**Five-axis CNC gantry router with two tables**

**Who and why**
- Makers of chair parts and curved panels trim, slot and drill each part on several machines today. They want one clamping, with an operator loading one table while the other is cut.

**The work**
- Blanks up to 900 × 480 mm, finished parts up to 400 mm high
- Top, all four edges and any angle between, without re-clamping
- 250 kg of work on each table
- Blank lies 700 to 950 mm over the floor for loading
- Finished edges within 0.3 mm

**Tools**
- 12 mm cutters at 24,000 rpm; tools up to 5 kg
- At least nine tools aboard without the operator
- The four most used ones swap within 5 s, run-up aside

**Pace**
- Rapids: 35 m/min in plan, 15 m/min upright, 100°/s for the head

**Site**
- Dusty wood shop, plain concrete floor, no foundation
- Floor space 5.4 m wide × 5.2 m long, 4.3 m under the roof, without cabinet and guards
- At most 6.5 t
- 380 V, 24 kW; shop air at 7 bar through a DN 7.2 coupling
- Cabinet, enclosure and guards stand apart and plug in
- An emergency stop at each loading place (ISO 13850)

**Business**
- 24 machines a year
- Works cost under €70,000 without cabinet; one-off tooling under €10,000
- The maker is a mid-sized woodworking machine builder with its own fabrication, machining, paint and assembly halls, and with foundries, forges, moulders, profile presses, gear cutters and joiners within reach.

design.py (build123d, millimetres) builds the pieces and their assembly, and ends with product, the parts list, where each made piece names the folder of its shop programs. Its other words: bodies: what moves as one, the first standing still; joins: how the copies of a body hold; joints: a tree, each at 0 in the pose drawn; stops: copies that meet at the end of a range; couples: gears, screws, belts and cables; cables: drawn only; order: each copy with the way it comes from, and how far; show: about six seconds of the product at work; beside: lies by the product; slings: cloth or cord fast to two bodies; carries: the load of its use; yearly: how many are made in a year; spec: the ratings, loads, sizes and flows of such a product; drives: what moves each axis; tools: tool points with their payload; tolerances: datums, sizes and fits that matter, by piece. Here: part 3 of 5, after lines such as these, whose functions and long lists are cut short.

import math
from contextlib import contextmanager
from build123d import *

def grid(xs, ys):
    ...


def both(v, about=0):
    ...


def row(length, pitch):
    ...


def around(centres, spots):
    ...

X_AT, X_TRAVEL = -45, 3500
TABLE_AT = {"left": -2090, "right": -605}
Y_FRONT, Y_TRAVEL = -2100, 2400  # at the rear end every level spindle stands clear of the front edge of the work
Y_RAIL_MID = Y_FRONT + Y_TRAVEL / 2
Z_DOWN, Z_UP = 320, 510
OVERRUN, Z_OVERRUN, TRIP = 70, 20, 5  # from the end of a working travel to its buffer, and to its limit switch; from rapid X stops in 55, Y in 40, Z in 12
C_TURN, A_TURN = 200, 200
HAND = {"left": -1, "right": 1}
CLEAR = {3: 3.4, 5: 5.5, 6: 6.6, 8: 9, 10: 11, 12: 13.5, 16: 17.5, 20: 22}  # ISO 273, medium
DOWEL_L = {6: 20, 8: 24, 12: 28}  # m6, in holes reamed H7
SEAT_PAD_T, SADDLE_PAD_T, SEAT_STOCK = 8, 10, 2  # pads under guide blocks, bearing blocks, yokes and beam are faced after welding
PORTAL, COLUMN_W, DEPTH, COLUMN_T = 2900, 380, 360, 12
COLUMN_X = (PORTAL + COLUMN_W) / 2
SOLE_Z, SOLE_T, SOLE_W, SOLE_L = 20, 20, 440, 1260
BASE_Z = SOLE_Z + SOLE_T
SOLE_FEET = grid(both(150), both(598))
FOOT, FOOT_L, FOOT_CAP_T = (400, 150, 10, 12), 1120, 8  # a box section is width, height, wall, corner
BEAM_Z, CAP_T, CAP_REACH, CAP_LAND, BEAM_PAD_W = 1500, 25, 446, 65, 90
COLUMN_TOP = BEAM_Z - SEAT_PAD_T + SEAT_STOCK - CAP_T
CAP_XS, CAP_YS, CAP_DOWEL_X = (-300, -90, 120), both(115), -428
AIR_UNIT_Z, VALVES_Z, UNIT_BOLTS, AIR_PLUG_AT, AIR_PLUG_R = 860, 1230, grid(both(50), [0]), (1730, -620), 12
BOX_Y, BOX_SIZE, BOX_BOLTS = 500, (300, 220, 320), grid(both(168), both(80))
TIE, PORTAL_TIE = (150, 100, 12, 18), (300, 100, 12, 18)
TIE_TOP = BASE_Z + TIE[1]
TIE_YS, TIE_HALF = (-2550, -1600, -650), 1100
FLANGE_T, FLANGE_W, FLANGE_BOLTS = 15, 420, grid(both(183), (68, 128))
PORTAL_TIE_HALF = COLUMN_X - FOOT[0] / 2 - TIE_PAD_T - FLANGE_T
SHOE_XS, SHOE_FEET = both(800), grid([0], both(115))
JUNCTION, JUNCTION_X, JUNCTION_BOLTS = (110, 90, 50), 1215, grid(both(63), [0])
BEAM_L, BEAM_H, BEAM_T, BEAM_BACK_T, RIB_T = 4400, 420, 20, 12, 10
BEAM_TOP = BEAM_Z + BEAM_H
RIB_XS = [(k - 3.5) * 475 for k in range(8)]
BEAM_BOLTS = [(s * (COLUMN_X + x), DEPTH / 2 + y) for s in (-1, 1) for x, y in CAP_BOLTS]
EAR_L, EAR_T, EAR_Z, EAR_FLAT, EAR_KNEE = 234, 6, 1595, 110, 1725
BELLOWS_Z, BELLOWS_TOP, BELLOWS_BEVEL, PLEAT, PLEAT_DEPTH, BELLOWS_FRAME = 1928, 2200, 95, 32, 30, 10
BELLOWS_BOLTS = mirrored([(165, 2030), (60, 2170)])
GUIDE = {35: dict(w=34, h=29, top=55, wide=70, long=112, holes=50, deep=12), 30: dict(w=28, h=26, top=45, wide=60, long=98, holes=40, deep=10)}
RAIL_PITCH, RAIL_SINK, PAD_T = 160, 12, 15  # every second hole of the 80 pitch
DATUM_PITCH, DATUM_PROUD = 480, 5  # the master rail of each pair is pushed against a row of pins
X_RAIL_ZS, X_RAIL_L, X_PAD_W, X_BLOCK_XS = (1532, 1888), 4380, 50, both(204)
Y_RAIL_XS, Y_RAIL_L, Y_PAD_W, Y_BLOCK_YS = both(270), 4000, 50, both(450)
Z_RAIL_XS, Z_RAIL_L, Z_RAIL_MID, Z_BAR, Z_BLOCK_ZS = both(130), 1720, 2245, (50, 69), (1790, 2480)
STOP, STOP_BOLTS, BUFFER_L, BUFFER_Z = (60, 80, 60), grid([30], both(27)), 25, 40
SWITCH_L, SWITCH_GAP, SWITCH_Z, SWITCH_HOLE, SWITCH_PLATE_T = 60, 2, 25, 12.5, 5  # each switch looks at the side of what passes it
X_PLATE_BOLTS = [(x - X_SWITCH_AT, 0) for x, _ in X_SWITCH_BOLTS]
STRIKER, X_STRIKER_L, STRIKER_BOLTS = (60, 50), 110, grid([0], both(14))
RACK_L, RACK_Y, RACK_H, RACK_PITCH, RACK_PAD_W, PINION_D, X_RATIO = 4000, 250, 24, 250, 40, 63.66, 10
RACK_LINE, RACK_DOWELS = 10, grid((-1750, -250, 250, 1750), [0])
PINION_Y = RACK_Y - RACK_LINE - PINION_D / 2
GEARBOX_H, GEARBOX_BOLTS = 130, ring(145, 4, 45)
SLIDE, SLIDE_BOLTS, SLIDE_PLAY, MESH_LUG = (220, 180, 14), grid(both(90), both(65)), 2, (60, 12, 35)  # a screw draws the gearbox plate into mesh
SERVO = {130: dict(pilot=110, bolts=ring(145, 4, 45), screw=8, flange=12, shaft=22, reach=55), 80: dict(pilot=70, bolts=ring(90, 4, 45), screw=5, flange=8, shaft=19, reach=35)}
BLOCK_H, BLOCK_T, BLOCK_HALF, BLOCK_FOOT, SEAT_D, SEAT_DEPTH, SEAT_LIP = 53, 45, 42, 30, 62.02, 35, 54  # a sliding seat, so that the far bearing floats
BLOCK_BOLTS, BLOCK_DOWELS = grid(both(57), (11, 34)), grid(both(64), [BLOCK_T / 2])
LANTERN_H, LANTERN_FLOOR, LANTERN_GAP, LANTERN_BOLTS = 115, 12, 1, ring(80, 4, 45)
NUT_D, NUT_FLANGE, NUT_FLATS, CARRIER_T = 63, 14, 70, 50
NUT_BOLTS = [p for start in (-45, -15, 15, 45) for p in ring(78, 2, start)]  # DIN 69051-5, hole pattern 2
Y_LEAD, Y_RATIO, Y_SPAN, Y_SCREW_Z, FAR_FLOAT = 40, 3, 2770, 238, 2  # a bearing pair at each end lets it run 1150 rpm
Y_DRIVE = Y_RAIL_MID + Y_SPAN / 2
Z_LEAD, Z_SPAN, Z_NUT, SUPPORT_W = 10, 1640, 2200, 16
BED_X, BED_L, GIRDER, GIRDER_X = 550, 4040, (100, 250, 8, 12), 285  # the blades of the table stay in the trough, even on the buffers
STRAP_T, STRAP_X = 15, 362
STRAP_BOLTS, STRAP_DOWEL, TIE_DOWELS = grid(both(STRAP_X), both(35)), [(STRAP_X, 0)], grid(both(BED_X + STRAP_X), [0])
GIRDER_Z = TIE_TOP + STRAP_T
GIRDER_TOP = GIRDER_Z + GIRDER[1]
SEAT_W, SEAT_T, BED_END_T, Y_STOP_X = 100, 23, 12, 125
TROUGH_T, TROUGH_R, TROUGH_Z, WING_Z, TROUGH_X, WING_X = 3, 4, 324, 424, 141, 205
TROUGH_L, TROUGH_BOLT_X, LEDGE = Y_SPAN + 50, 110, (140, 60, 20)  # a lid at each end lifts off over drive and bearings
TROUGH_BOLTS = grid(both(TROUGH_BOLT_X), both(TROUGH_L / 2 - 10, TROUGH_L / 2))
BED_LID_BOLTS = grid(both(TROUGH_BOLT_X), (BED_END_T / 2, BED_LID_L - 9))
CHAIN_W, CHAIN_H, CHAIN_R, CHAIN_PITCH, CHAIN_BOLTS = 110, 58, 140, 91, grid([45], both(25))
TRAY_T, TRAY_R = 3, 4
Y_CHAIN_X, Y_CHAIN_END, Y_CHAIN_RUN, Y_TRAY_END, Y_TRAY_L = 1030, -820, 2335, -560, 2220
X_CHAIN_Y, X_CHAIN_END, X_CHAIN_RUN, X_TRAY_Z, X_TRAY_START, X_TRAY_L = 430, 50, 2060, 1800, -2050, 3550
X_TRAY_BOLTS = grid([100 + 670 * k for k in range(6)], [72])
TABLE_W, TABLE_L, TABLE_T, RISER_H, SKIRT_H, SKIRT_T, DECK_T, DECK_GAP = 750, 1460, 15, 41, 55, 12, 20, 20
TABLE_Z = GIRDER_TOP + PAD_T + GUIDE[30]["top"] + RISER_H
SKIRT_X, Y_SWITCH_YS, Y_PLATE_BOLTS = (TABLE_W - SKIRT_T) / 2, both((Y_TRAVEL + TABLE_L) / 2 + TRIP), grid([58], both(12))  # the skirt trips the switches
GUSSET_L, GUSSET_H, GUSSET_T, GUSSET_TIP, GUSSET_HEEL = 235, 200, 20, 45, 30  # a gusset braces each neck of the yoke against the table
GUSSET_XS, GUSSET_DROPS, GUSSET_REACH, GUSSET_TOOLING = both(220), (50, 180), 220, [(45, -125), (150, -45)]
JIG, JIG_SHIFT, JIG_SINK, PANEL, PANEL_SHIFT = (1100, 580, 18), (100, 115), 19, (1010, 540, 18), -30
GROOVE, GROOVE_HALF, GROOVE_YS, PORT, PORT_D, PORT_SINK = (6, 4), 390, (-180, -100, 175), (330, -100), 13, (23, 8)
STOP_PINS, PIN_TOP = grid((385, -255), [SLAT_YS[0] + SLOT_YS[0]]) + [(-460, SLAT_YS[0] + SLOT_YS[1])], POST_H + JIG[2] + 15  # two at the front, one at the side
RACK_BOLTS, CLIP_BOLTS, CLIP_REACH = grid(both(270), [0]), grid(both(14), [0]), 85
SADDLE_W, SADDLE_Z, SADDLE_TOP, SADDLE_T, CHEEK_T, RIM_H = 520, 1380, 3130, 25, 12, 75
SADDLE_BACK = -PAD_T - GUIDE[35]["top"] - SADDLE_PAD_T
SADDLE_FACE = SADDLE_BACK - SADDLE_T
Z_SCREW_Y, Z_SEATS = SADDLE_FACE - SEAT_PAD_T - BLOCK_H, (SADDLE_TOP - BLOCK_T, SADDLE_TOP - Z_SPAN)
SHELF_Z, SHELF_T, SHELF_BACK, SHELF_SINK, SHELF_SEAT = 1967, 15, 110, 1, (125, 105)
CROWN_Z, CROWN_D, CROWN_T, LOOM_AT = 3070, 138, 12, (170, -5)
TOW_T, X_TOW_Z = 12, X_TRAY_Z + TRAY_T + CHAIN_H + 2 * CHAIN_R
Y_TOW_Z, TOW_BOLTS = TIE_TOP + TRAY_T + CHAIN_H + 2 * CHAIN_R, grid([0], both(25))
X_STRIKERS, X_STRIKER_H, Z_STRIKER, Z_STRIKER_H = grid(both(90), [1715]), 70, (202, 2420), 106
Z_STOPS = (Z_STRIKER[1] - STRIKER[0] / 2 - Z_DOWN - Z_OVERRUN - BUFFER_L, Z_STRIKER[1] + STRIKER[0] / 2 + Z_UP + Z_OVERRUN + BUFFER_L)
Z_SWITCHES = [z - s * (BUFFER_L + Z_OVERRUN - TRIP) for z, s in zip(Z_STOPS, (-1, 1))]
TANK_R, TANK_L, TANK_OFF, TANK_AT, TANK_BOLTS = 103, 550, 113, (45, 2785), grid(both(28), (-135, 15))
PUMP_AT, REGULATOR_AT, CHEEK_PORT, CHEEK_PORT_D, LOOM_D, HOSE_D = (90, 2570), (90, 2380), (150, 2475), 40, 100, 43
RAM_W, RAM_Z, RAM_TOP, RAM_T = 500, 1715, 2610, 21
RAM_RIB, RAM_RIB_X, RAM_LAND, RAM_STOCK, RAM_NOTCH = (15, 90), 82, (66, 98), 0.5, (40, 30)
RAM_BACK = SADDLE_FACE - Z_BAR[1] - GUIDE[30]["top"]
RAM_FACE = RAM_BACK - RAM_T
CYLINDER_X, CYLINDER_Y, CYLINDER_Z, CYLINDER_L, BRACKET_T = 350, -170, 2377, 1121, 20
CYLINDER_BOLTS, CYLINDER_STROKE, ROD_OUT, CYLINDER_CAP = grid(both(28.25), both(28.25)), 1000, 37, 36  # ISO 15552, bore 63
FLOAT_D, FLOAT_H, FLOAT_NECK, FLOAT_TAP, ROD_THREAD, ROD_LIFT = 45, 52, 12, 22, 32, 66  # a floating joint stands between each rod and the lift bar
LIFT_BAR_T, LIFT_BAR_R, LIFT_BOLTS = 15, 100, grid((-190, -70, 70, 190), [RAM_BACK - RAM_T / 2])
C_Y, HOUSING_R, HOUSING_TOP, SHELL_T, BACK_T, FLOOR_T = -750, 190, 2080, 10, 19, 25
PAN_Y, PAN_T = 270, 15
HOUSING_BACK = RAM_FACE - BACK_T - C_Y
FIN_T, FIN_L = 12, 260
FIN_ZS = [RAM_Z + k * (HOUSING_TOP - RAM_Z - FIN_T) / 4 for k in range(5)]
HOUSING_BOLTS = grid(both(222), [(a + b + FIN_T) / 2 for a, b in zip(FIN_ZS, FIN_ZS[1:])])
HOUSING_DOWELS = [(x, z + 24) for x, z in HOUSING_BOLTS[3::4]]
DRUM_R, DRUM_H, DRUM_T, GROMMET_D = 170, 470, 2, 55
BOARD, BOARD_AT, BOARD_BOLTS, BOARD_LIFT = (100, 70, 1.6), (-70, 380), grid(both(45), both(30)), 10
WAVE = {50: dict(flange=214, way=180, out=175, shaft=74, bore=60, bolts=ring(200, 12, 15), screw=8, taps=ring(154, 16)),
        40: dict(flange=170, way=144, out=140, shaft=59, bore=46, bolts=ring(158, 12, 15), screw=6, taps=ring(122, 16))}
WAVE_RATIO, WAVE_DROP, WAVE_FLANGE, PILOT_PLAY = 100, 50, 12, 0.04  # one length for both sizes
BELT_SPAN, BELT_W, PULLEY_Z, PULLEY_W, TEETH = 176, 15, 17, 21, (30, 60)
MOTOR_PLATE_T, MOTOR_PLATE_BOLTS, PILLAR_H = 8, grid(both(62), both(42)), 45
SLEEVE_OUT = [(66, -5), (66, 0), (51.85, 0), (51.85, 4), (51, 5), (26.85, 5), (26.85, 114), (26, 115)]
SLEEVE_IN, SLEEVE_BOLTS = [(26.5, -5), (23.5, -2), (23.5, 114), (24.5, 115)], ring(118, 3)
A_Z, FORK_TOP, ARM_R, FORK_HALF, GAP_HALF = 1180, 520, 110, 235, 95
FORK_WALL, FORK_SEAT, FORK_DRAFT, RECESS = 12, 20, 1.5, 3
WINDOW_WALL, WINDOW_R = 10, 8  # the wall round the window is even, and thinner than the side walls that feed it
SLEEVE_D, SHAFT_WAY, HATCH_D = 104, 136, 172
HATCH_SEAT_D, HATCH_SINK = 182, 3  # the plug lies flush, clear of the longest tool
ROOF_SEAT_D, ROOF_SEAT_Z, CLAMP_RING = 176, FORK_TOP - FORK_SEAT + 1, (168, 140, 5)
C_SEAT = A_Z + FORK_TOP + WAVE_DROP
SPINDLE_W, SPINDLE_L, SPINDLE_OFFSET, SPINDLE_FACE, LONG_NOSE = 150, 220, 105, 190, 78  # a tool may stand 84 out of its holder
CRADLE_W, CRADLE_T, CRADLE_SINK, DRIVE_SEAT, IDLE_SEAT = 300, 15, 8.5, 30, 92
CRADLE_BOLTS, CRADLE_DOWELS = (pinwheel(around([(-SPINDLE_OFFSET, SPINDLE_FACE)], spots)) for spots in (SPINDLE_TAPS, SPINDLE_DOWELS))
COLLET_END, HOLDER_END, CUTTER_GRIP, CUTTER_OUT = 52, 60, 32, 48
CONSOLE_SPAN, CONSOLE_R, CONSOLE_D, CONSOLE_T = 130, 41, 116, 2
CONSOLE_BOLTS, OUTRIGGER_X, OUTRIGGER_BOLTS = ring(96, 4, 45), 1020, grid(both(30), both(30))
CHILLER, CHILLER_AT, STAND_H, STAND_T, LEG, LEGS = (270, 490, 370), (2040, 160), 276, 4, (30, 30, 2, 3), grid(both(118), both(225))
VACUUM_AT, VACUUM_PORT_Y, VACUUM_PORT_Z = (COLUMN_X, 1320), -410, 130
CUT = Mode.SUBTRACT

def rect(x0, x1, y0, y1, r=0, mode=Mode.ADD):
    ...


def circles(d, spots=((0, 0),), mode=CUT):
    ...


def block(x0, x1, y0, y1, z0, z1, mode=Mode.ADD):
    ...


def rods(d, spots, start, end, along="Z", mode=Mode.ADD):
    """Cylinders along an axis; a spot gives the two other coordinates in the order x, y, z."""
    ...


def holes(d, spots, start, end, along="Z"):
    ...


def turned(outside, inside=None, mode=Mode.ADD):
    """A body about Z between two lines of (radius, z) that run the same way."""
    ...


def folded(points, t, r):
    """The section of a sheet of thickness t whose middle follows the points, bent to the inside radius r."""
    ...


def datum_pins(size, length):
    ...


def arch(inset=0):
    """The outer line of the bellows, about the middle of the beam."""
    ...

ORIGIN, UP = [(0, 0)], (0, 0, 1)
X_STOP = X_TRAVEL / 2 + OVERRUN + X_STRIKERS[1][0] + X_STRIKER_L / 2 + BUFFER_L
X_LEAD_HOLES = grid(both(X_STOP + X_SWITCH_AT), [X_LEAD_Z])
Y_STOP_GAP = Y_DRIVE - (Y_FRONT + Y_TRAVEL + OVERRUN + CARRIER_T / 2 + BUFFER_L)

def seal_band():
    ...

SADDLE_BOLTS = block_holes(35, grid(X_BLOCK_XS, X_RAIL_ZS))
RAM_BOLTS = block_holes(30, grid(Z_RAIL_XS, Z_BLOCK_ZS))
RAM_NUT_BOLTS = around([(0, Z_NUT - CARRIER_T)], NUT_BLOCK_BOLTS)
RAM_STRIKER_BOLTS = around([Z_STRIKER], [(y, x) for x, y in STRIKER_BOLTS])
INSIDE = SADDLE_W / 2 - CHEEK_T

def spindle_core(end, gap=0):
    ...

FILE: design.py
TAPER = [(6.5, -72), (6.5, -66), (4.5, -64), (4.5, -54), (8, -52), (8.8, -48.4), (15.875, 0)]  # ISO 30, DIN 69871, with pull stud


def make_spindle_shaft(changer):
    with BuildPart() as p:
        if changer:
            turned(spindle_core(LONG_NOSE))
            turned([(r, z + LONG_NOSE) for r, z in [(8.8, -74), *TAPER[-2:]]], mode=CUT)
        else:
            turned(spindle_core(29) + [(25, 29), (25, COLLET_END - 4), (19, COLLET_END)])  # ER32 nut
            holes(12, ORIGIN, COLLET_END - CUTTER_GRIP, COLLET_END)
    return p.part


def make_tool_holder():
    with BuildPart() as p:
        turned(TAPER + [(15.875, 3), (25, 3), (25, 7), (22, 7), (22, 15), (25, 15), (25, 19), (20, 19), (20, 37), (25, 37), (25, HOLDER_END - 4), (19, HOLDER_END)])
        holes(12, ORIGIN, HOLDER_END - CUTTER_GRIP, HOLDER_END)
    return p.part


def make_cutter():
    with BuildPart() as p:
        rods(12, ORIGIN, -CUTTER_GRIP, CUTTER_OUT)
        for s in (-1, 1):  # two straight flutes
            block(0, s * 7, s * 2, s * 7, 10, CUTTER_OUT, CUT)
    return p.part


def make_tool_clip():
    with BuildPart() as p:
        with BuildSketch():
            rect(*both(30), -15, CLIP_REACH + 10, 4)
            circles(44, [(0, CLIP_REACH)])
            rect(*both(18), 20, CLIP_REACH, 8, CUT)  # leaves two springy fingers
            circles(CLEAR[6], CLIP_BOLTS)
        extrude(amount=8)
    return p.part


def make_bellows(length):
    folds = 2 * round((length - 2 * BELLOWS_FRAME) / PLEAT)
    step = (length - 2 * BELLOWS_FRAME) / folds
    with BuildPart() as p:
        insets = [1 + PLEAT_DEPTH * (1 - k % 2) for k in range(folds + 1)]
        add(Solid.make_loft([Wire.make_polygon([(x, y, BELLOWS_FRAME + k * step) for x, y in arch(i) + arch(i + 1.5)[::-1]]) for k, i in enumerate(insets)], ruled=True))
    return p.part


def make_drag_chain(lower, upper):
    bend = math.pi * CHAIN_R
    links = round((lower + bend + upper) / CHAIN_PITCH)

    def station(k):
        s = k * (lower + bend + upper) / links - lower
        turn = min(max(s, 0), bend)
        return Rot(0, 0, -math.degrees(turn / CHAIN_R)) * Pos(turn - s, -CHAIN_R)

    pins = [station(k) for k in range(links + 1)]
    with BuildPart() as p:
        with BuildSketch(mode=Mode.PRIVATE) as side:
            add(folded([(lower, -CHAIN_R), (-CHAIN_R, -CHAIN_R), (-CHAIN_R, CHAIN_R), (upper, CHAIN_R)], 50, CHAIN_R - 25))
            with Locations(*pins):
                Circle(CHAIN_H / 2)
                Circle(9, mode=CUT)
        with BuildSketch(Plane.XY.offset(4 - CHAIN_W / 2), mode=Mode.PRIVATE) as bars:
            add([station(k + 0.5) * Pos(0, v) * Face.make_rect(24, 4) for k in range(links) for v in both(22)])
        plates = [Solid.extrude(Pos(0, 0, z - 4) * side.face(), (0, 0, 8)) for z in both(CHAIN_W / 2 - 4)]
        with BuildSketch(Plane.XZ.offset(CHAIN_R + CHAIN_H / 2), mode=Mode.PRIVATE) as bracket:  # fixed end, to which the cables are tied
            rect(lower + 5, lower + 60, *both(CHAIN_W / 2 - 1))
            circles(CLEAR[5], around([(lower, 0)], CHAIN_BOLTS))
        plates.append(Solid.extrude(bracket.sketch.face(), (0, 4, 0)))
        add([*plates, *(Solid.extrude(bar, (0, 0, CHAIN_W - 8)) for bar in bars.sketch.faces())])
    return p.part


def make_chain_bracket():
    """The towed end of a drag chain."""
    with BuildPart() as p:
        block(-CHAIN_BOLTS[0][0], 15, *both(CHAIN_W / 2 - 9), -4, 0)
        holes(5, TOW_BOLTS, -4, 0)
    return p.part


def make_stop_pin():
    with BuildPart() as p:
        turned([(4, -11), (4, 0), (19, 0), (19, 18), (16, 18), (16, 140), (19, 140), (19, 158), (8, 158), (8, PIN_TOP)])
    return p.part


def make_hose_nipple():
    with BuildPart() as p:
        floor = JIG[2] - PORT_SINK[1]
        turned([(4.5, -28), (5.3, -22), (4.7, -22), (4.7, -8), (6, -8), (6, floor), (11, floor), (11, floor + 3)], [(3.5, -28), (3.5, floor + 3)])
    return p.part


def make_jig_seal():
    """Drawn as the work squeezes it, from 6 to 4."""
    with BuildPart() as p:
        extrude(seal_band(), GROOVE[1], UP)
    return p.part


def make_hatch_plug():
    r, wall = HATCH_D / 2, WINDOW_WALL - HATCH_SINK
    with BuildPart() as p:
        turned([(r + 3, -HATCH_SINK), (r + 3, 0), (r, 0), (r, wall), (r + 2, wall), (r - 1, wall + 5)])
        holes(HATCH_D - 10, ORIGIN, 1, wall + 5)
    return p.part


def make_grommet():
    r = GROMMET_D / 2
    with BuildPart() as p:
        turned([(r + 1.5, -3), (r + 1.5, 0), (r, 0), (r, DRUM_T), (r + 5, DRUM_T), (r + 3, DRUM_T + 4)], [(r - 6, -3), (r - 6, DRUM_T + 4)])
    return p.part


def make_edge_bush(d, bore, slot=0):
    with BuildPart() as p:
        turned([(d / 2 - 0.5, -8), (d / 2 + 0.3, -7), (d / 2 + 0.3, 0), (d / 2 + 3, 0), (d / 2 + 2, 3)], [(bore / 2, -8), (bore / 2, 2), (bore / 2 + 1, 3)])
        if slot:
            with BuildSketch():
                SlotOverall(d - 6, slot)
            extrude(amount=8, both=True, mode=CUT)
    return p.part


def make_board_spacer():
    with BuildPart() as p:
        with BuildSketch():
            RegularPolygon(2.75, 6, major_radius=False)
        extrude(amount=BOARD_LIFT)
        rods(3, ORIGIN, -6, 0)
        holes(3, ORIGIN, BOARD_LIFT - 7, BOARD_LIFT)
    return p.part


def make_console_spacer():
    with BuildPart() as p:
        with BuildSketch():
            RegularPolygon(5, 6, major_radius=False)
        extrude(amount=CONSOLE_D)
        holes(5, ORIGIN, 0, 14)
        holes(5, ORIGIN, CONSOLE_D - 14, CONSOLE_D)
    return p.part


def make_button(mushroom):
    with BuildPart() as p:
        turned([(11, -42), (11, 0), (15, 0), (15, 8)] + ([(9, 8), (9, 20), (20, 20), (20, 27), (12, 33)] if mushroom else [(12, 8), (12, 14)]))
    return p.part


def make_air_unit(high):
    """A regulator with its gauge and knob over a filter bowl, on a wall bracket."""
    with BuildPart() as p:
        block(*both(62), *both(16), 0, 4)
        block(*both(32), *both(28), 4, 74)
        rods(44, [(0, 40)], -high, 0, "Y")
        rods(34, [(0, 40)], 0, 62, "Y")
        rods(42, ORIGIN, 74, 92)
        holes(CLEAR[6], UNIT_BOLTS, 0, 4)
    return p.part


def make_air_coupling():
    with BuildPart() as p:
        turned([(8, 0), (8, 14), (AIR_PLUG_R, 16), (AIR_PLUG_R, 44), (6, 46), (6, 58), (5, 62)], [(3.6, 0), (3.6, 62)])
    return p.part


def make_oil_pump():
    with BuildPart() as p:
        block(*both(62), *both(20), 0, 4)
        with BuildSketch(Plane.XY.offset(4)):
            RectangleRounded(80, 120, 10)
        extrude(amount=116)
        rods(40, ORIGIN, 120, 134)
        holes(CLEAR[6], UNIT_BOLTS, 0, 4)
    return p.part


def make_terminal_box():
    with BuildPart() as p:
        with BuildSketch():
            RectangleRounded(*BOX_SIZE[:2], 8)
        extrude(amount=BOX_SIZE[2])
        block(*both(BOX_SIZE[0] / 2 - 4), *both(BOX_SIZE[1] / 2 - 4), 4, BOX_SIZE[2] - 4, CUT)
        block(*both(182), *both(95), 0, 8)
        for x in both(70):  # heavy-duty sockets for the cabinet's cables
            block(*both(25, x), BOX_SIZE[1] / 2, BOX_SIZE[1] / 2 + 30, 90, 230)
        rods(20, grid((-50, 0, 50), [275]), BOX_SIZE[1] / 2, BOX_SIZE[1] / 2 + 18, "Y")  # safety inputs: doors, and a guard at each loading place
        holes(CLEAR[8], BOX_BOLTS, 0, 8)
    return p.part


def make_junction_box():
    wide, high, deep = JUNCTION
    with BuildPart() as p:
        block(*both(wide / 2 + 16), *both(10), 0, 3)
        for inset, start, end in ((1, 0, deep - 10), (0, deep - 10, deep)):  # case and lid
            with BuildSketch(Plane.XY.offset(start)):
                RectangleRounded(wide - 2 * inset, high - 2 * inset, 12 - inset)
            extrude(amount=end - start)
        block(*both(wide / 2 - 6), *both(high / 2 - 6), 3, deep - 4, CUT)
        holes(8, grid(both(wide / 2 - 12), both(high / 2 - 12)), deep - 2, deep)
        holes(CLEAR[5], JUNCTION_BOLTS, 0, 3)
    return p.part


def make_valve_island():
    with BuildPart() as p:
        block(*both(62), *both(16), 0, 4)
        block(*both(42), *both(40), 0, 24)
        for x in (-30, -10, 10, 30):
            block(*both(9, x), *both(36), 24, 52)
        holes(CLEAR[6], UNIT_BOLTS, 0, 4)
    return p.part


def make_vacuum_unit():
    with BuildPart() as p:
        rods(300, [(0, 190)], -350, 350, "Y")  # tank
        fillet(p.edges().filter_by(GeomType.CIRCLE), 50)
        for y in both(230):
            block(*both(160), *both(20, y), 0, 6)
            block(*both(120), *both(3, y), 0, 350)
        holes(294, [(0, 190)], -300, 300, "Y")
        block(*both(120), *both(260), 344, 350)
        block(*both(70), -200, 200, 350, 385)
        rods(175, [(0, 455)], -20, 260, "Y")  # motor
        rods(200, [(0, 455)], -250, -20, "Y")  # pump
        rods(90, [(0, -150)], 540, 640)  # filter
        block(*both(60), VACUUM_PORT_Y, -340, VACUUM_PORT_Z - 20, VACUUM_PORT_Z + 130)  # valves and switches
    return p.part


def make_chiller():
    w, d, h = CHILLER
    with BuildPart() as p:
        block(*both(w / 2), *both(d / 2), 0, h)
        fillet(p.edges().filter_by(Axis.Y).group_by(Axis.Z)[-1], 10)
        block(-85, -15, -d / 2, 3 - d / 2, h - 70, h - 35, CUT)  # display
        block(38, 42, -d / 2, 2 - d / 2, 0, h, CUT)
        block(82, 94, -d / 2, 3 - d / 2, 50, h - 130, CUT)  # level glass
        rods(26, [(88, h - 55)], -d / 2 - 5, -d / 2, "Y")
        rods(12, grid((-75, -25), [h - 100]), -d / 2 - 3, -d / 2, "Y")
        for y in both(d / 2 - 70):  # handles
            block(*both(90), *both(10, y), h, h + 32)
            block(*both(74), *both(10, y), h, h + 20, CUT)
        for s, k in grid((-1, 1), range(9)):  # vents
            block(s * (w / 2 - 3), s * w / 2, -120, 160, *both(5, 70 + 24 * k), CUT)
    return p.part


# ---------------------------------------------------------------- where each copy goes, in the order of assembly

FRONT, BACK = Plane.XZ.location, Plane((0, 0, 0), (-1, 0, 0), (0, 1, 0)).location
RIGHT, LEFT = Plane.YZ.location, Plane((0, 0, 0), (0, -1, 0), (-1, 0, 0)).location
FLIP, QUARTER, HALF, ALONG_Y = Rot(0, 180, 0), Rot(0, 0, 90), Rot(0, 0, 180), Rot(-90, 0, 0)
DOWN, ENDWISE, EDGEWISE = (0, 0, -1), (1, 0, 0), (0, 1, 0)
OUTWARD = {"left": HALF, "right": Pos()}
places, bodies, joins, order = {}, {"frame": []}, [], []
joints, couples, stops, drives = [], [], [], []
benches, carriers = [order], ["frame"]


def point(at, x=0, y=0, z=0):
    return (at * Pos(x, y, z)).position


def heading(at, way=UP):
    return tuple(round(v, 6) + 0.0 for v in point(at, *way) - point(at))


def copy(piece, at, body=None):
    places.setdefault(piece, []).append(at)
    name = f"{piece}-{len(places[piece])}"
    bodies.setdefault(body or carriers[-1], []).append(name)
    return name


def put(piece, spots, way=UP, travel=150, body=None, **joined):
    """Copies that come from their own direction way, each joined as the keywords say."""
    spots = spots if isinstance(spots, list) else [spots]
    names, ways = [copy(piece, at, body) for at in spots], [heading(at, way) for at in spots]
    benches[-1] += [{"put": [n for n, v in zip(names, ways) if v == w], "from": w, "travel": travel} for w in dict.fromkeys(ways)]
    joins.extend([name, other, how] for how, others in joined.items() for other in others for name in names)
    return names


def unit(parts, travel=150, way=UP):
    """The parts (piece, place, body) of one bought unit go in together."""
    names = [copy(*part) for part in parts]
    benches[-1].append({"put": names, "from": heading(parts[0][1], way), "travel": travel})
    return names


def screws(d, length, at, spots=ORIGIN, z=0, reach=15):
    return put(f"Screw M{d}x{length}", [at * Pos(x, y, z) for x, y in spots], travel=length + reach)


def button_screws(at, spots, z=0, travel=20):
    return put("Button screw", [at * Pos(x, y, z) for x, y in spots], travel=travel)


def dowels(d, at, spots, seat, deep=None):
    """Pins that stand deep (or half their length) in the seat, whose face is z = 0."""
    length = DOWEL_L[d]
    return put(f"Dowel {d}x{length}", [at * Pos(x, y, -(deep or length / 2)) for x, y in spots], travel=length + 25, press=[seat])


def spindle_pins(at, hand, plate):
    """A round dowel and a diamond pin set each spindle square to A."""
    spots = [(hand * x, y) for x, y in CRADLE_DOWELS]
    dowels(8, at, spots[:4], plate)
    pins = [at * Pos(u, v, -DOWEL_L[8] / 2) * Rot(0, 0, math.degrees(math.atan2(v - y, u - x))) for (x, y), (u, v) in zip(spots, spots[4:])]
    put("Diamond pin", pins, travel=50, press=[plate])


@contextmanager
def aside(name, *path):
    benches.append([])
    yield
    order.append({"group": name, "steps": benches.pop()})
    benches[-1].append({"put": [f"@{name}"], "path": [tuple(move) for move in path]})


@contextmanager
def moving(body):
    carriers.append(body)
    yield
    carriers.pop()


def spins(name, on, at):
    joints.append({"name": name, "type": "hinge", "on": on, "moves": name, "at": point(at), "axis": heading(at)})


def levelling_feet(at, spots):
    put("Levelling foot", [at * Pos(x, y) for x, y in spots], DOWN)
    put("Foot nut", [at * Pos(x, y, BASE_Z) for x, y in spots])


def guides(name, size, length, rails, pads):
    dowels(6, rails[0], datum_pins(size, length), pads[0], DOWEL_L[6] - DATUM_PROUD)
    put(name, rails)
    for at in rails:
        screws(8, {35: 30, 30: 25}[size], at, row(length, RAIL_PITCH), GUIDE[size]["h"] - RAIL_SINK)


def end_stop(at):
    put("Stop block", at)
    screws(10, 75, at, STOP_BOLTS, STOP[2])
    return put("Buffer", at * Pos(0, 0, BUFFER_Z) * LEFT, travel=30)[0]


def limit_switch(wall, t, out):
    """Between two nuts, in a wall from z = 0 to t; its nose is at z = out."""
    put("Limit switch", wall * Pos(0, 0, out), DOWN, SWITCH_L)
    put("Brass nut", wall * Pos(0, 0, t), travel=out - t + 2)
    put("Brass nut", wall * FLIP, travel=SWITCH_L - out + 2)


def travel_ends(axis, ends, strikers, buffers):
    stops.extend({"joint": axis, "at": end, "between": pair} for end, *pair in zip(ends, strikers, buffers))


def bearing(name, at, body, shaft):
    _, inner = unit([(f"{name} outer ring", at, None), (f"{name} inner ring", at, body)])
    joins.append([inner, shaft, "press"])  # the journals of the ball screws are k5, drawn at their nominal size


def servo(name, size, at, body, hub=None):
    case, rotor = unit([(f"{name} stator", at, None), (f"{name} rotor", at, body)], 80)
    screws(SERVO[size]["screw"], {130: 25, 80: 16}[size], at, SERVO[size]["bolts"], SERVO[size]["flange"])
    if hub:
        joins.append([hub, rotor, "clamp"])
    return [case, rotor]


def gearbox(kind, at, output, motor, ratio):
    _, out, sun = unit([(f"{kind} gearbox case", at, None), (f"{kind} gearbox output", at, output), (f"{kind} gearbox input", at, motor)])
    screws(8, 25, at, GEARBOX_BOLTS, 15)
    spins(motor, carriers[-1], at)
    couples.append({"follows": motor, "drive": output, "ratio": ratio, "between": [sun, out], "unit": True})
    return out, sun


def screw_drive(axis, at, span, lead, nut_z, slide, carrier, far_block, seats):
    """Ball screw, bearings, coupling and servo. at: the outer face of the fixed block, z toward the motor, y away from the seat."""
    turning, nut_at, flange, of_table = f"{axis} screw", at * Pos(0, 0, nut_z), at * Pos(0, 0, LANTERN_H) * QUARTER, axis != "Z"
    near, far = at * Pos(0, 0, -BLOCK_T), at * Pos(0, 0, BLOCK_T - span) * FLIP
    with aside(f"{axis} drive", Vector(heading(at, EDGEWISE)) * 400):
        screw, nut = unit([(f"{axis[0]} ball screw", at, turning), (f"{axis[0]} ball nut", nut_at, slide)])
        spins(turning, carriers[-1], at)
        couples.append({"follows": turning, "drive": axis, "ratio": -360 / lead, "between": [screw, nut], "unit": True})
        held = put(carrier, nut_at * Pos(0, 0, -CARRIER_T), DOWN, span, slide)
        with moving(slide):
            screws(8, 25, nut_at, NUT_BOLTS, NUT_FLANGE)
        put("Bearing block", near)
        bearing("Thrust bearing", at * Pos(0, 0, -SEAT_DEPTH), turning, screw)
        put(far_block, far)
        put("Lock nut", at * Pos(0, 0, -3), body=turning)
        put("Motor lantern", at)
        screws(8, 25, at, LANTERN_BOLTS, LANTERN_FLOOR)
        if of_table:
            bearing("Thrust bearing", far * Pos(0, 0, BLOCK_T + FAR_FLOAT - SEAT_DEPTH), turning, screw)
            put("Lock nut", far * Pos(0, 0, BLOCK_T + FAR_FLOAT - 3), body=turning)
            hub = put("Table coupling", at, body=turning, clamp=[screw])
            out, sun = gearbox("Y", flange * Rot(0, 0, 45), turning, f"{axis} motor", Y_RATIO)
            joins.append([*hub, out, "clamp"])
            by = servo("Table servo", 130, flange * Pos(0, 0, GEARBOX_H), f"{axis} motor", sun)
        else:
            journal = far * Pos(0, 0, 15)
            bearing("Support bearing", journal, turning, screw)
            put("Circlip 30", journal * Pos(0, 0, SUPPORT_W), travel=30, body=turning, snap=[screw])
            by = servo("Brake servo", 130, flange, turning, *put("Coupling", at, body=turning, clamp=[screw]))
    for foot, seat in zip((near * ALONG_Y, far * ALONG_Y), seats):
        screws(10, 50, foot, [(x, -z) for x, z in BLOCK_BOLTS], BLOCK_FOOT - BLOCK_H)
        dowels(6, foot * Pos(0, 0, -BLOCK_H), [(x, -z) for x, z in BLOCK_DOWELS], seat, SEAT_PAD_T)
    return by, held[0]


def wave_unit(axis, wall, output):
    """The flexspline is held and the circular spline turns, so the ratio is one more than its name."""
    seat = wall * Pos(0, 0, -RECESS)
    case, out, wave = unit([(f"{axis} reducer case", seat, None), (f"{axis} reducer output", seat, output), (f"{axis} wave generator", seat, f"{axis} wave")], 420)
    spins(f"{axis} wave", carriers[-1], seat)
    couples.append({"follows": f"{axis} wave", "drive": axis, "ratio": WAVE_RATIO + 1, "between": [wave, out], "unit": True})
    return out, wave


def belt_drive(axis, seat, wave, lift):
    """The servo stands over its plate on pillars of height lift, or else hangs under it."""
    shaft, turning = seat * Pos(0, BELT_SPAN), f"{axis} motor"
    large = put(f"{axis} pulley", seat * Pos(0, 0, PULLEY_Z), body=f"{axis} wave", clamp=[wave])
    with aside(turning, Vector(heading(seat)) * (400 if lift else 180)):
        put("Motor plate", shaft * Pos(0, 0, lift))
        by = servo("Head servo", 80, shaft * (Pos(0, 0, lift + MOTOR_PLATE_T) if lift else FLIP), turning)
        small = put("Motor pulley", shaft * Pos(0, 0, PULLEY_Z), DOWN if lift else UP, body=turning, clamp=by[1:])
    screws(6, 20 + lift, shaft, MOTOR_PLATE_BOLTS, lift + MOTOR_PLATE_T)
    belt = copy("Toothed belt", seat * Pos(0, 0, PULLEY_Z + (PULLEY_W - BELT_W) / 2))
    benches[-1].append({"put": [belt], "in_place": "wound"})
    spins(turning, carriers[-1], shaft)
    couples.append({"follows": turning, "drive": f"{axis} wave", "between": small + large, "belt": belt})
    return by


def chain_bend(fixed, towed, run):
    return (fixed + towed - run) / 2


def chain_runs(fixed, towed, run):
    return fixed - chain_bend(fixed, towed, run), towed - CHAIN_BOLTS[0][0] - chain_bend(fixed, towed, run)


def drag_chain(name, at, runs, slide):
    towed = at * Pos(runs[1] + CHAIN_BOLTS[0][0], CHAIN_R + CHAIN_H / 2) * ALONG_Y
    unit([(f"{name} drag chain", at, None), (f"{name} chain bracket", towed, slide)], 400, EDGEWISE)
    tray = at * Pos(runs[0], -CHAIN_R - CHAIN_H / 2) * ALONG_Y
    screws(5, 16, tray, CHAIN_BOLTS, 4)
    put("Chain nut", [tray * Pos(x, y, -TRAY_T) * FLIP for x, y in CHAIN_BOLTS], travel=20)


def column(at, side):
    with aside(f"{side} column", (HAND[side] * 300, 0, 0)):
        sole = put("Column sole", at * Pos(0, 0, SOLE_Z))
        foot = put("Column foot", Pos(point(at, z=BASE_Z + FOOT[1] / 2)), weld=sole)
        put("Foot cap", [at * turn * Pos(0, -FOOT_L / 2, BASE_Z + FOOT[1] / 2) * FRONT for turn in (Pos(), HALF)], weld=foot)
        put("Tie pad", at * Pos(-FOOT[0] / 2, 0) * LEFT, weld=foot)
        first = put("Column cheek", at * Pos(0, DEPTH / 2) * FRONT, EDGEWISE, weld=foot)
        walls = put("Column outer wall", at * Pos(COLUMN_W / 2 - COLUMN_T, 0) * RIGHT, weld=foot + first)
        walls += put("Column inner wall", at * Pos(0, DEPTH / 2 - COLUMN_T) * FRONT, weld=first)
        second = put("Column cheek", at * Pos(0, COLUMN_T - DEPTH / 2) * FRONT, weld=foot + walls)
        put("Column cap", at * Pos(0, 0, COLUMN_TOP), weld=first + second + walls[:1])
        levelling_feet(at, SOLE_FEET)


# Columns and ties
SIDES = {"left": Pos(0, DEPTH / 2) * HALF, "right": Pos(0, DEPTH / 2)}
TIE_Z, CHAIN_LIFT = BASE_Z + TIE[1] / 2, TRAY_T + CHAIN_H / 2 + CHAIN_R
column(SIDES["left"] * Pos(COLUMN_X, 0), "left")
flanges = [at * Pos(PORTAL_TIE_HALF + FLANGE_T, 0) * LEFT for at in SIDES.values()]
with aside("portal tie", (300, 0, 0)):
    put("Tie flange", flanges, DOWN, weld=put("Portal tie", Pos(0, DEPTH / 2, TIE_Z)))
screws(16, 35, flanges[0], FLANGE_BOLTS, FLANGE_T)
column(SIDES["right"] * Pos(COLUMN_X, 0), "right")
screws(16, 35, flanges[1], FLANGE_BOLTS, FLANGE_T)
for k, y in enumerate(TIE_YS):
    with aside(f"tie {k + 1}", (0, 0, 300)):
        shoes = [Pos(x, y) for x in SHOE_XS]
        put("Tie shoe", [at * Pos(0, 0, SOLE_Z) for at in shoes], DOWN, weld=put("Cross tie", Pos(0, y, TIE_Z)))
        for at in shoes:
            levelling_feet(at, SHOE_FEET)
        if k == 0:
            put("Console outrigger", Pos(OUTRIGGER_X, y, SOLE_Z), DOWN)
            put("Console outrigger", Pos(-OUTRIGGER_X, y, BASE_Z) * FLIP)
            screws(10, 35, Pos(0, y, SOLE_Z) * FLIP, around(grid(both(OUTRIGGER_X), [0]), OUTRIGGER_BOLTS))

# Beds with the Y drives
for side, hand in HAND.items():
    bed, axis, table = Pos(hand * BED_X, 0), f"Y {side}", f"{side} table"
    straps = [bed * Pos(0, y, TIE_TOP) * OUTWARD[side] for y in (*TIE_YS, DEPTH / 2)]
    halves = [bed * Pos(0, Y_RAIL_MID) * turn for turn in (HALF, Pos())]
    seats = [at * Pos(0, Y_SPAN / 2, Y_SCREW_Z - BLOCK_H) for at in halves]
    pads = [at * Pos(Y_RAIL_XS[1], 0, GIRDER_TOP) * QUARTER for at in halves]
    with aside(f"{side} bed", (0, 0, 500)):
        girders = put("Bed girder", [at * Pos(GIRDER_X, -BED_L / 2, GIRDER_Z + GIRDER[1] / 2) * BACK for at in halves], EDGEWISE)
        put("Bed strap", straps, DOWN, weld=girders)
        plates, bars = put("Bed seat", [at * Pos(0, 0, -SEAT_T) for at in seats], travel=300, weld=girders), []
        put("Bed end", [at * Pos(0, BED_L / 2) * BACK for at in halves], weld=girders)
        for half, at, girder in zip(halves, pads, girders):
            bars += put("Y rail pad", at, weld=[girder])
            put("Cover ledge", [half * Pos(TROUGH_BOLT_X, y, TROUGH_Z - TROUGH_T / 2 - LEDGE[2]) for y in both(TROUGH_L / 2)], weld=[girder])
    for at, under in zip(straps, ("Cross tie-1", "Cross tie-2", "Cross tie-3", "Portal tie-1")):
        screws(12, 30, at, STRAP_BOLTS, STRAP_T)
        dowels(12, at, STRAP_DOWEL, under, DOWEL_L[12] - STRAP_T)
    guides("Y rail", 30, Y_RAIL_L, [at * Pos(0, 0, PAD_T) for at in pads], bars)
    buffers = [end_stop(at * Pos(Y_STOP_X, -Y_STOP_GAP) * QUARTER) for at in seats]
    for y in Y_SWITCH_YS:
        at = bed * Pos(-hand * SKIRT_X, Y_RAIL_MID + y, GIRDER_TOP) * OUTWARD[side]
        put("Y switch plate", at)
        screws(6, 16, at, Y_PLATE_BOLTS, SWITCH_PLATE_T)
        limit_switch(at, SWITCH_PLATE_T, TABLE_Z - SKIRT_H - SWITCH_GAP - GIRDER_TOP)
    ends = both(Y_TRAVEL / 2 + OVERRUN, Y_RAIL_MID - TABLE_AT[side])
    joints.append({"name": axis, "type": "slide", "on": "frame", "moves": table, "at": point(bed, 0, TABLE_AT[side], TABLE_Z), "axis": EDGEWISE, "range": ends})
    by, yoke = screw_drive(axis, bed * Pos(0, Y_DRIVE, Y_SCREW_Z) * BACK, Y_SPAN, Y_LEAD, TABLE_AT[side] + CARRIER_T / 2 - Y_DRIVE, table, "Table yoke", "Bearing block", plates[::-1])
    drives.append({"joint": axis, "by": by, "rated": 2600, "peak": 6500, "speed": 667})
    travel_ends(axis, ends, [yoke] * 2, buffers)
    with moving(table):
        feet = bed * Pos(0, TABLE_AT[side], TABLE_Z - SEAT_PAD_T)
        put("Yoke gusset", [feet * Pos(x + GUSSET_T / 2, -CARRIER_T / 2) * LEFT for x in GUSSET_XS], EDGEWISE, 250)
        screws(8, 65, feet * BACK, grid(GUSSET_XS, [-drop for drop in GUSSET_DROPS]), CARRIER_T / 2)
    put("Guide block 30", [bed * Pos(x, TABLE_AT[side] + y, GIRDER_TOP + PAD_T) * QUARTER for x, y in grid(Y_RAIL_XS, Y_BLOCK_YS)], (-1, 0, 0), Y_RAIL_L, table)
    cover = bed * Pos(0, Y_RAIL_MID - TROUGH_L / 2)
    put("Bed cover", cover * BACK, DOWN, BED_L)
    button_screws(cover, TROUGH_BOLTS, TROUGH_Z + TROUGH_T / 2)
    for at in (half * Pos(0, -BED_L / 2 - BED_END_T) for half in halves):
        put("Bed lid", at * BACK, EDGEWISE)
        button_screws(at, BED_LID_BOLTS, TROUGH_Z + TROUGH_T / 2)
    tray, chain = Pos(hand * Y_CHAIN_X, 0, TIE_TOP), (Y_CHAIN_END, TABLE_AT[side], Y_CHAIN_RUN)
    put("Y chain tray", tray * Pos(0, Y_TRAY_END) * FRONT, EDGEWISE)
    button_screws(tray, grid([0], TIE_YS), TRAY_T)
    drag_chain(side.title(), tray * Pos(0, chain_bend(*chain), CHAIN_LIFT) * RIGHT, chain_runs(*chain), table)

# Beam
with aside("beam", (0, 0, 500)):
    chords = put("Beam bottom", Pos(0, 0, BEAM_Z))
    front = put("Beam front", Pos(0, BEAM_T) * FRONT, weld=chords)
    webs = put("Beam diaphragm", [Pos(x - RIB_T / 2, 0) * RIGHT for x in RIB_XS], EDGEWISE, 450, weld=chords + front)
    webs += put("Beam end", [Pos(x - RIB_T / 2, 0) * RIGHT for x in both((BEAM_L - RIB_T) / 2)], EDGEWISE, 450, weld=chords + front)
    chords += put("Beam top", Pos(0, 0, BEAM_TOP - BEAM_T), weld=front + webs)
    back = put("Beam back", Pos(0, DEPTH) * FRONT, DOWN, weld=chords)
    bars = put("X rail pad", [Pos(0, 0, z) * FRONT for z in X_RAIL_ZS], weld=front)
    put("Rack pad", Pos(0, RACK_Y, BEAM_TOP), weld=chords[1:])
    pads = [at * Pos(COLUMN_X, y, BEAM_Z) * HALF * FLIP for at in SIDES.values() for y in CAP_YS]
    plates = put("Beam pad", pads, weld=chords[:1])
    for at, walls in zip(SIDES.values(), (back + front, front + back)):
        end = at * Pos(BEAM_L / 2, 0)
        ears = [put("Beam ear", end * Pos(0, y) * FRONT, ENDWISE, weld=[wall])[0] for y, wall in zip((EAR_T - DEPTH / 2, DEPTH / 2), walls)]
        put("Ear floor", end * Pos(0, DEPTH / 2 - EAR_T) * FRONT, ENDWISE, 300, weld=ears)
        put("Bellows end plate", end * Pos(EAR_L, 0) * RIGHT, weld=ears)
put("Screw M20x50", [Pos(x, y, BEAM_Z + BEAM_T) for x, y in BEAM_BOLTS], travel=BEAM_H + 50)
for at, seat in zip(pads, plates):
    dowels(12, at * Pos(0, 0, SEAT_PAD_T), [(CAP_DOWEL_X, 0)], seat, SEAT_PAD_T)
guides("X rail", 35, X_RAIL_L, [Pos(0, -PAD_T, z) * FRONT for z in X_RAIL_ZS], bars)
put("Guide block 35", [Pos(X_AT + x, -PAD_T, z) * FRONT for x, z in grid(X_BLOCK_XS, X_RAIL_ZS)], ENDWISE, X_RAIL_L, "saddle")
buffers = [end_stop(Pos(0, 0, X_STRIKERS[0][1]) * FRONT * turn * Pos(X_STOP, 0)) for turn in (HALF, Pos())]
for side, (x, z) in zip(HAND, X_LEAD_HOLES):
    at = Pos(x, -SWITCH_Z, X_STRIKERS[0][1] - STOP[1] / 2 - SWITCH_PLATE_T) * OUTWARD[side]
    put("X switch plate", at, DOWN, 30)
    screws(6, 16, at * HALF * FLIP, X_PLATE_BOLTS)
    limit_switch(at, SWITCH_PLATE_T, SWITCH_PLATE_T + (STOP[1] - STRIKER[1]) / 2 - SWITCH_GAP)
    put("Cord grommet", Pos(x, 0, z) * FRONT, travel=20, press=front)
    put("Cord grommet", Pos(x, DEPTH, z) * BACK, travel=20, press=back)
rack = put("Rack", Pos(0, RACK_Y, BEAM_TOP + PAD_T))
screws(6, 25, places["Rack"][0], row(RACK_L, RACK_PITCH), RACK_H - 7)
dowels(6, places["Rack"][0], RACK_DOWELS, "Rack pad-1")  # reamed together once the rack is parallel to the rail
put("X chain tray", Pos(X_TRAY_START, X_CHAIN_Y, X_TRAY_Z) * RIGHT, ENDWISE)
button_screws(Pos(X_TRAY_START, DEPTH + TRAY_T, X_TRAY_Z) * BACK, [(-x, z) for x, z in X_TRAY_BOLTS])
X_CHAIN = (X_CHAIN_END, X_AT, X_CHAIN_RUN)
drag_chain("X", Pos(chain_bend(*X_CHAIN), X_CHAIN_Y, X_TRAY_Z + CHAIN_LIFT) * FRONT, chain_runs(*X_CHAIN), "saddle")

# Saddle with the X and Z drives
SADDLE = Pos(X_AT, 0)
ends, Z_ENDS = both(X_TRAVEL / 2 + OVERRUN, -X_AT), (-Z_DOWN - Z_OVERRUN, Z_UP + Z_OVERRUN)
joints.append({"name": "X", "type": "slide", "on": "frame", "moves": "saddle", "at": point(SADDLE, 0, SADDLE_BACK, BEAM_Z + BEAM_H / 2), "axis": ENDWISE, "range": ends})
joints.append({"name": "Z", "type": "slide", "on": "saddle", "moves": "ram", "at": point(SADDLE, 0, RAM_BACK, Z_NUT), "axis": UP, "range": Z_ENDS})
with moving("saddle"):
    rear, face, flank = SADDLE * Pos(0, SADDLE_BACK) * BACK, SADDLE * Pos(0, SADDLE_FACE) * FRONT, SADDLE * Pos(SADDLE_W / 2, 0) * RIGHT
    bars = [face * Pos(x, Z_RAIL_MID) * QUARTER for x in Z_RAIL_XS]
    cylinders = [SADDLE * Pos(x, CYLINDER_Y, CYLINDER_Z) for x in both(CYLINDER_X)]
    with aside("saddle", (0, 0, 45), (0, -600, 0)):
        plate = put("Saddle plate", face * Pos(0, 0, -SADDLE_T))
        rail_bars = put("Z rail bar", bars, weld=plate)
        put("Saddle pad", [rear * Pos(0, z) for z in X_RAIL_ZS], weld=plate)
        plates = put("Bearing pad", [face * Pos(0, z + BLOCK_T / 2) for z in Z_SEATS], weld=plate)
        rims = put("Saddle rim", [face * Pos(x, 0) for x in both(INSIDE + CHEEK_T / 2)], weld=plate)
        cheeks = put("Saddle cheek", [SADDLE * Pos(x, 0) * RIGHT for x in (-SADDLE_W / 2, INSIDE)], ENDWISE, weld=plate)
        shelf = put("Saddle shelf", SADDLE * Pos(0, PINION_Y, SHELF_Z), EDGEWISE, 500, weld=plate + cheeks)
        put("Mesh lug", SADDLE * Pos(0, PINION_Y + SHELF_BACK, SHELF_Z), EDGEWISE, weld=shelf)
        crown = put("Saddle crown", SADDLE * Pos(0, 0, CROWN_Z), EDGEWISE, weld=plate + cheeks)
        put("Saddle tow arm", SADDLE * Pos(0, 0, X_TOW_Z), EDGEWISE, weld=cheeks)
        for at, rim in zip((cylinders[0] * FLIP, cylinders[1] * Pos(0, 0, -BRACKET_T)), rims):
            put("Cylinder bracket", at, ENDWISE, weld=plate + [rim])
        strikers = put("X striker", [rear * Pos(-x, z) for x, z in X_STRIKERS])
        screws(8, 35, face, around(X_STRIKERS, STRIKER_BOLTS))
    screws(8, 45, face, SADDLE_BOLTS)
    screws(5, 16, places["X chain bracket"][0], TOW_BOLTS, TOW_T)
    travel_ends("X", ends, strikers, buffers)
    flange = SADDLE * Pos(0, PINION_Y, SHELF_Z + SHELF_T - SHELF_SINK + SLIDE[2])
    spins("X pinion", "saddle", flange)
    couples.append({"follows": "X pinion", "drive": "X", "ratio": 360 / math.pi / PINION_D, "between": ["Pinion-1", *rack], "unit": True})
    with aside("X drive", (0, 0, 1200)):
        put("Gearbox plate", flange * Pos(0, 0, -SLIDE[2]))
        out, sun = gearbox("X", flange, "X pinion", "X motor", X_RATIO)
        put("Pinion", flange, DOWN, body="X pinion", clamp=[out])
    screws(6, 45, flange * Pos(0, SHELF_BACK + MESH_LUG[1], -SLIDE[2] / 2) * BACK)
    screws(10, 30, flange, SLIDE_BOLTS)
    by = servo("Axis servo", 130, flange * Pos(0, 0, GEARBOX_H) * Rot(0, 0, 135), "X motor", sun)
    drives.append({"joint": "X", "by": by, "rated": 2850, "peak": 7000, "speed": 767})
    guides("Z rail", 30, Z_RAIL_L, [at * Pos(0, 0, Z_BAR[1]) for at in bars], rail_bars)
    put("Guide block 30", [face * Pos(x, z, Z_BAR[1]) * QUARTER for x, z in grid(Z_RAIL_XS, Z_BLOCK_ZS)], ENDWISE, Z_RAIL_L, "ram")
    buffers = [end_stop(face * Pos(Z_STRIKER[0], z) * Rot(0, 0, 180 * k - 90)) for k, z in enumerate(Z_STOPS)]
    for z in Z_SWITCHES:
        limit_switch(SADDLE * Pos(SADDLE_W / 2, SADDLE_FACE - SWITCH_Z, z) * LEFT, CHEEK_T, (SADDLE_W - STRIKER[1]) / 2 - Z_STRIKER[0] - SWITCH_GAP)
    by, _ = screw_drive("Z", SADDLE * Pos(0, Z_SCREW_Y, SADDLE_TOP) * HALF, Z_SPAN, Z_LEAD, Z_NUT - SADDLE_TOP, "ram", "Ram nut block", "Red bearing block", plates)
    drives.append({"joint": "Z", "by": by, "rated": 5600, "peak": 14000, "speed": 300, "brake": True})
bellows = []
BELLOWS_L = {side: BEAM_L / 2 + EAR_L - hand * X_AT - SADDLE_W / 2 for side, hand in HAND.items()}
for side, hand in HAND.items():
    at = SIDES[side] * Pos(hand * X_AT + SADDLE_W / 2, 0) * RIGHT
    with moving("saddle"):
        with aside(f"{side} bellows", (0, 0, 400)):
            bellows += put(f"{side.title()} bellows", at)
            put("Bellows frame", at, DOWN, glue=bellows[-1:])
            put("Bellows frame", at * Pos(0, 0, BELLOWS_L[side] - BELLOWS_FRAME), body="frame", glue=bellows[-1:])
        screws(5, 20, at * FLIP, BELLOWS_BOLTS, CHEEK_T)
    button_screws(at, BELLOWS_BOLTS, BELLOWS_L[side] + EAR_T)
with moving("saddle"):
    for name, spot in (("Oil pump", PUMP_AT), ("Balance regulator", REGULATOR_AT)):
        put(name, flank * Pos(*spot))
        screws(6, 16, flank * Pos(*spot), UNIT_BOLTS, 4)
    for at, cheek in zip((Pos(0, 0, -SADDLE_W) * FLIP, Pos()), cheeks):
        put("Cheek bush", flank * Pos(*CHEEK_PORT) * at, travel=20, press=[cheek])
    put("Loom grommet", SADDLE * Pos(*LOOM_AT, CROWN_Z + CROWN_T), travel=80, press=crown)
    TANK = SADDLE * Pos(-INSIDE, 0) * RIGHT * Pos(*TANK_AT)
    put("Air receiver", TANK, ENDWISE, 450)
    screws(8, 20, TANK * FLIP, TANK_BOLTS, CHEEK_T)

# Ram with the C drive
HOUSING = Pos(X_AT, C_Y)
FORK = HOUSING * Pos(0, 0, A_Z)
joints.append({"name": "C", "type": "hinge", "on": "ram", "moves": "fork", "at": point(HOUSING, z=C_SEAT), "axis": UP, "range": both(C_TURN)})
joints.append({"name": "A", "type": "hinge", "on": "fork", "moves": "revolver", "at": point(FORK), "axis": EDGEWISE, "range": both(A_TURN)})
with moving("ram"):
    face = SADDLE * Pos(0, RAM_FACE) * FRONT
    with aside("ram plate", (0, -300, 0)):
        plate = put("Ram plate", face * Pos(0, 0, -RAM_T))
        put("Ram rib", [face * Pos(x, 0, -RAM_T - RAM_STOCK) for x in both(RAM_RIB_X)], DOWN, weld=plate)
        strikers = put("Z striker", face * Pos(*Z_STRIKER, -RAM_T) * FLIP * QUARTER)
        screws(8, 35, face, RAM_STRIKER_BOLTS)
        travel_ends("Z", Z_ENDS, strikers * 2, buffers)
        put("Lift bar", SADDLE * Pos(0, 0, RAM_Z - LIFT_BAR_T), DOWN)
        screws(10, 35, SADDLE * Pos(0, 0, RAM_Z - LIFT_BAR_T) * FLIP, LIFT_BOLTS)
    screws(8, 30, face, RAM_BOLTS)
    screws(10, 35, face, RAM_NUT_BOLTS)
    for side, at in zip(HAND, cylinders):
        ear = at * Pos(0, 0, RAM_Z - CYLINDER_Z)
        put("Floating joint", ear, travel=50)
        put("Rod nut", ear * Pos(0, 0, -LIFT_BAR_T) * FLIP, travel=30)
        with aside(f"{side} cylinder", (0, 0, 1500)):
            unit([("Balance cylinder", at, "saddle"), ("Balance rod", ear * Pos(0, 0, ROD_LIFT), None)])
            put("Rod lock nut", ear * Pos(0, 0, FLOAT_H), DOWN, 40)
        with moving("saddle"):
            screws(8, 35, at * FLIP, CYLINDER_BOLTS, BRACKET_T)
    with aside("C housing", (0, -300, 0)):
        back = put("Housing back", face)
        floor = put("Housing pan", HOUSING * Pos(0, 0, C_SEAT - PAN_T), DOWN, weld=back)
        floor += put("Housing floor", HOUSING * Pos(0, 0, C_SEAT - FLOOR_T), DOWN, weld=floor)
        shell = put("Housing shell", HOUSING * Pos(0, 0, RAM_Z), travel=400, weld=back + floor)
        put("Housing rib", [HOUSING * Pos(0, HOUSING_BACK, z + FIN_T / 2) * turn * Pos(HOUSING_R, 0, -FIN_T / 2) for turn in (Pos(), FLIP) for z in FIN_ZS], ENDWISE, weld=back + shell)
    screws(12, 40, face, HOUSING_BOLTS, BACK_T)
    dowels(12, face, HOUSING_DOWELS, *plate)
    seat = HOUSING * Pos(0, 0, C_SEAT)
    _, wave = wave_unit("C", seat, "fork")
    screws(8, 25, seat, WAVE[50]["bolts"], WAVE_FLANGE - RECESS)
    put("Motor pillar", [seat * Pos(x, BELT_SPAN + y) for x, y in MOTOR_PLATE_BOLTS], travel=400)
    drives.append({"joint": "C", "by": belt_drive("C", seat, wave, PILLAR_H), "rated": 330, "peak": 900, "speed": 120, "brake": True})
    board = seat * Pos(*BOARD_AT, BOARD_LIFT)
    put("Board spacer", [board * Pos(x, y, -BOARD_LIFT) for x, y in BOARD_BOLTS], travel=400)
    put("Sensor board", board, travel=400)
    screws(3, 6, board, BOARD_BOLTS, BOARD[2])

# Fork with the A drive, and the revolver of four spindles
DRIVE_ARM, IDLE_ARM = FORK * Pos(0, FORK_HALF) * BACK, FORK * Pos(0, -FORK_HALF) * FRONT
drive_side, idle_side = (arm * Pos(0, 0, SPINDLE_W / 2 - FORK_HALF) for arm in (DRIVE_ARM, IDLE_ARM))
SPINDLES = [FORK * Rot(0, 90 * k, 0) * Pos(-SPINDLE_OFFSET, 0, SPINDLE_FACE) for k in range(4)]
with moving("fork"):
    fork, roof = put("Fork", FORK, DOWN), FORK * Pos(0, 0, ROOF_SEAT_Z)
    put("Clamp ring", roof * FLIP, travel=640)
    screws(8, 35, roof * FLIP, WAVE[50]["taps"], CLAMP_RING[2], 620)
    put("Cable sleeve", roof, DOWN, 740)
    button_screws(roof * FLIP * HALF, SLEEVE_BOLTS, -SLEEVE_OUT[0][1], 640)
with moving("revolver"), aside("revolver", (-500, 0, 0)):
    plate = put("Drive cradle plate", drive_side)
    for k, at in enumerate(SPINDLES):
        name, kind = f"spindle {k + 1}", "Collet spindle" if k else "Change spindle"
        case, shaft = unit([(f"{kind} case", at, None), (f"{kind} shaft", at, name)], 300, (0, -1, 0))
        spins(name, "revolver", at)
        drives.append({"joint": name, "by": [case, shaft], "rated": 6, "peak": 7.2, "speed": 144000})
        chuck = [shaft] if k else put("Tool holder", at * Pos(0, 0, LONG_NOSE), body=name, clamp=[shaft])
        put("Cutter", at * Pos(0, 0, COLLET_END if k else LONG_NOSE + HOLDER_END), body=name, clamp=chuck)
    spindle_pins(drive_side, -1, *plate)
    screws(8, 20, drive_side, [(-x, y) for x, y in CRADLE_BOLTS], CRADLE_T - CRADLE_SINK)
    spindle_pins(idle_side, 1, *put("Idle cradle plate", idle_side))
    screws(8, 20, idle_side, CRADLE_BOLTS, CRADLE_T - CRADLE_SINK)
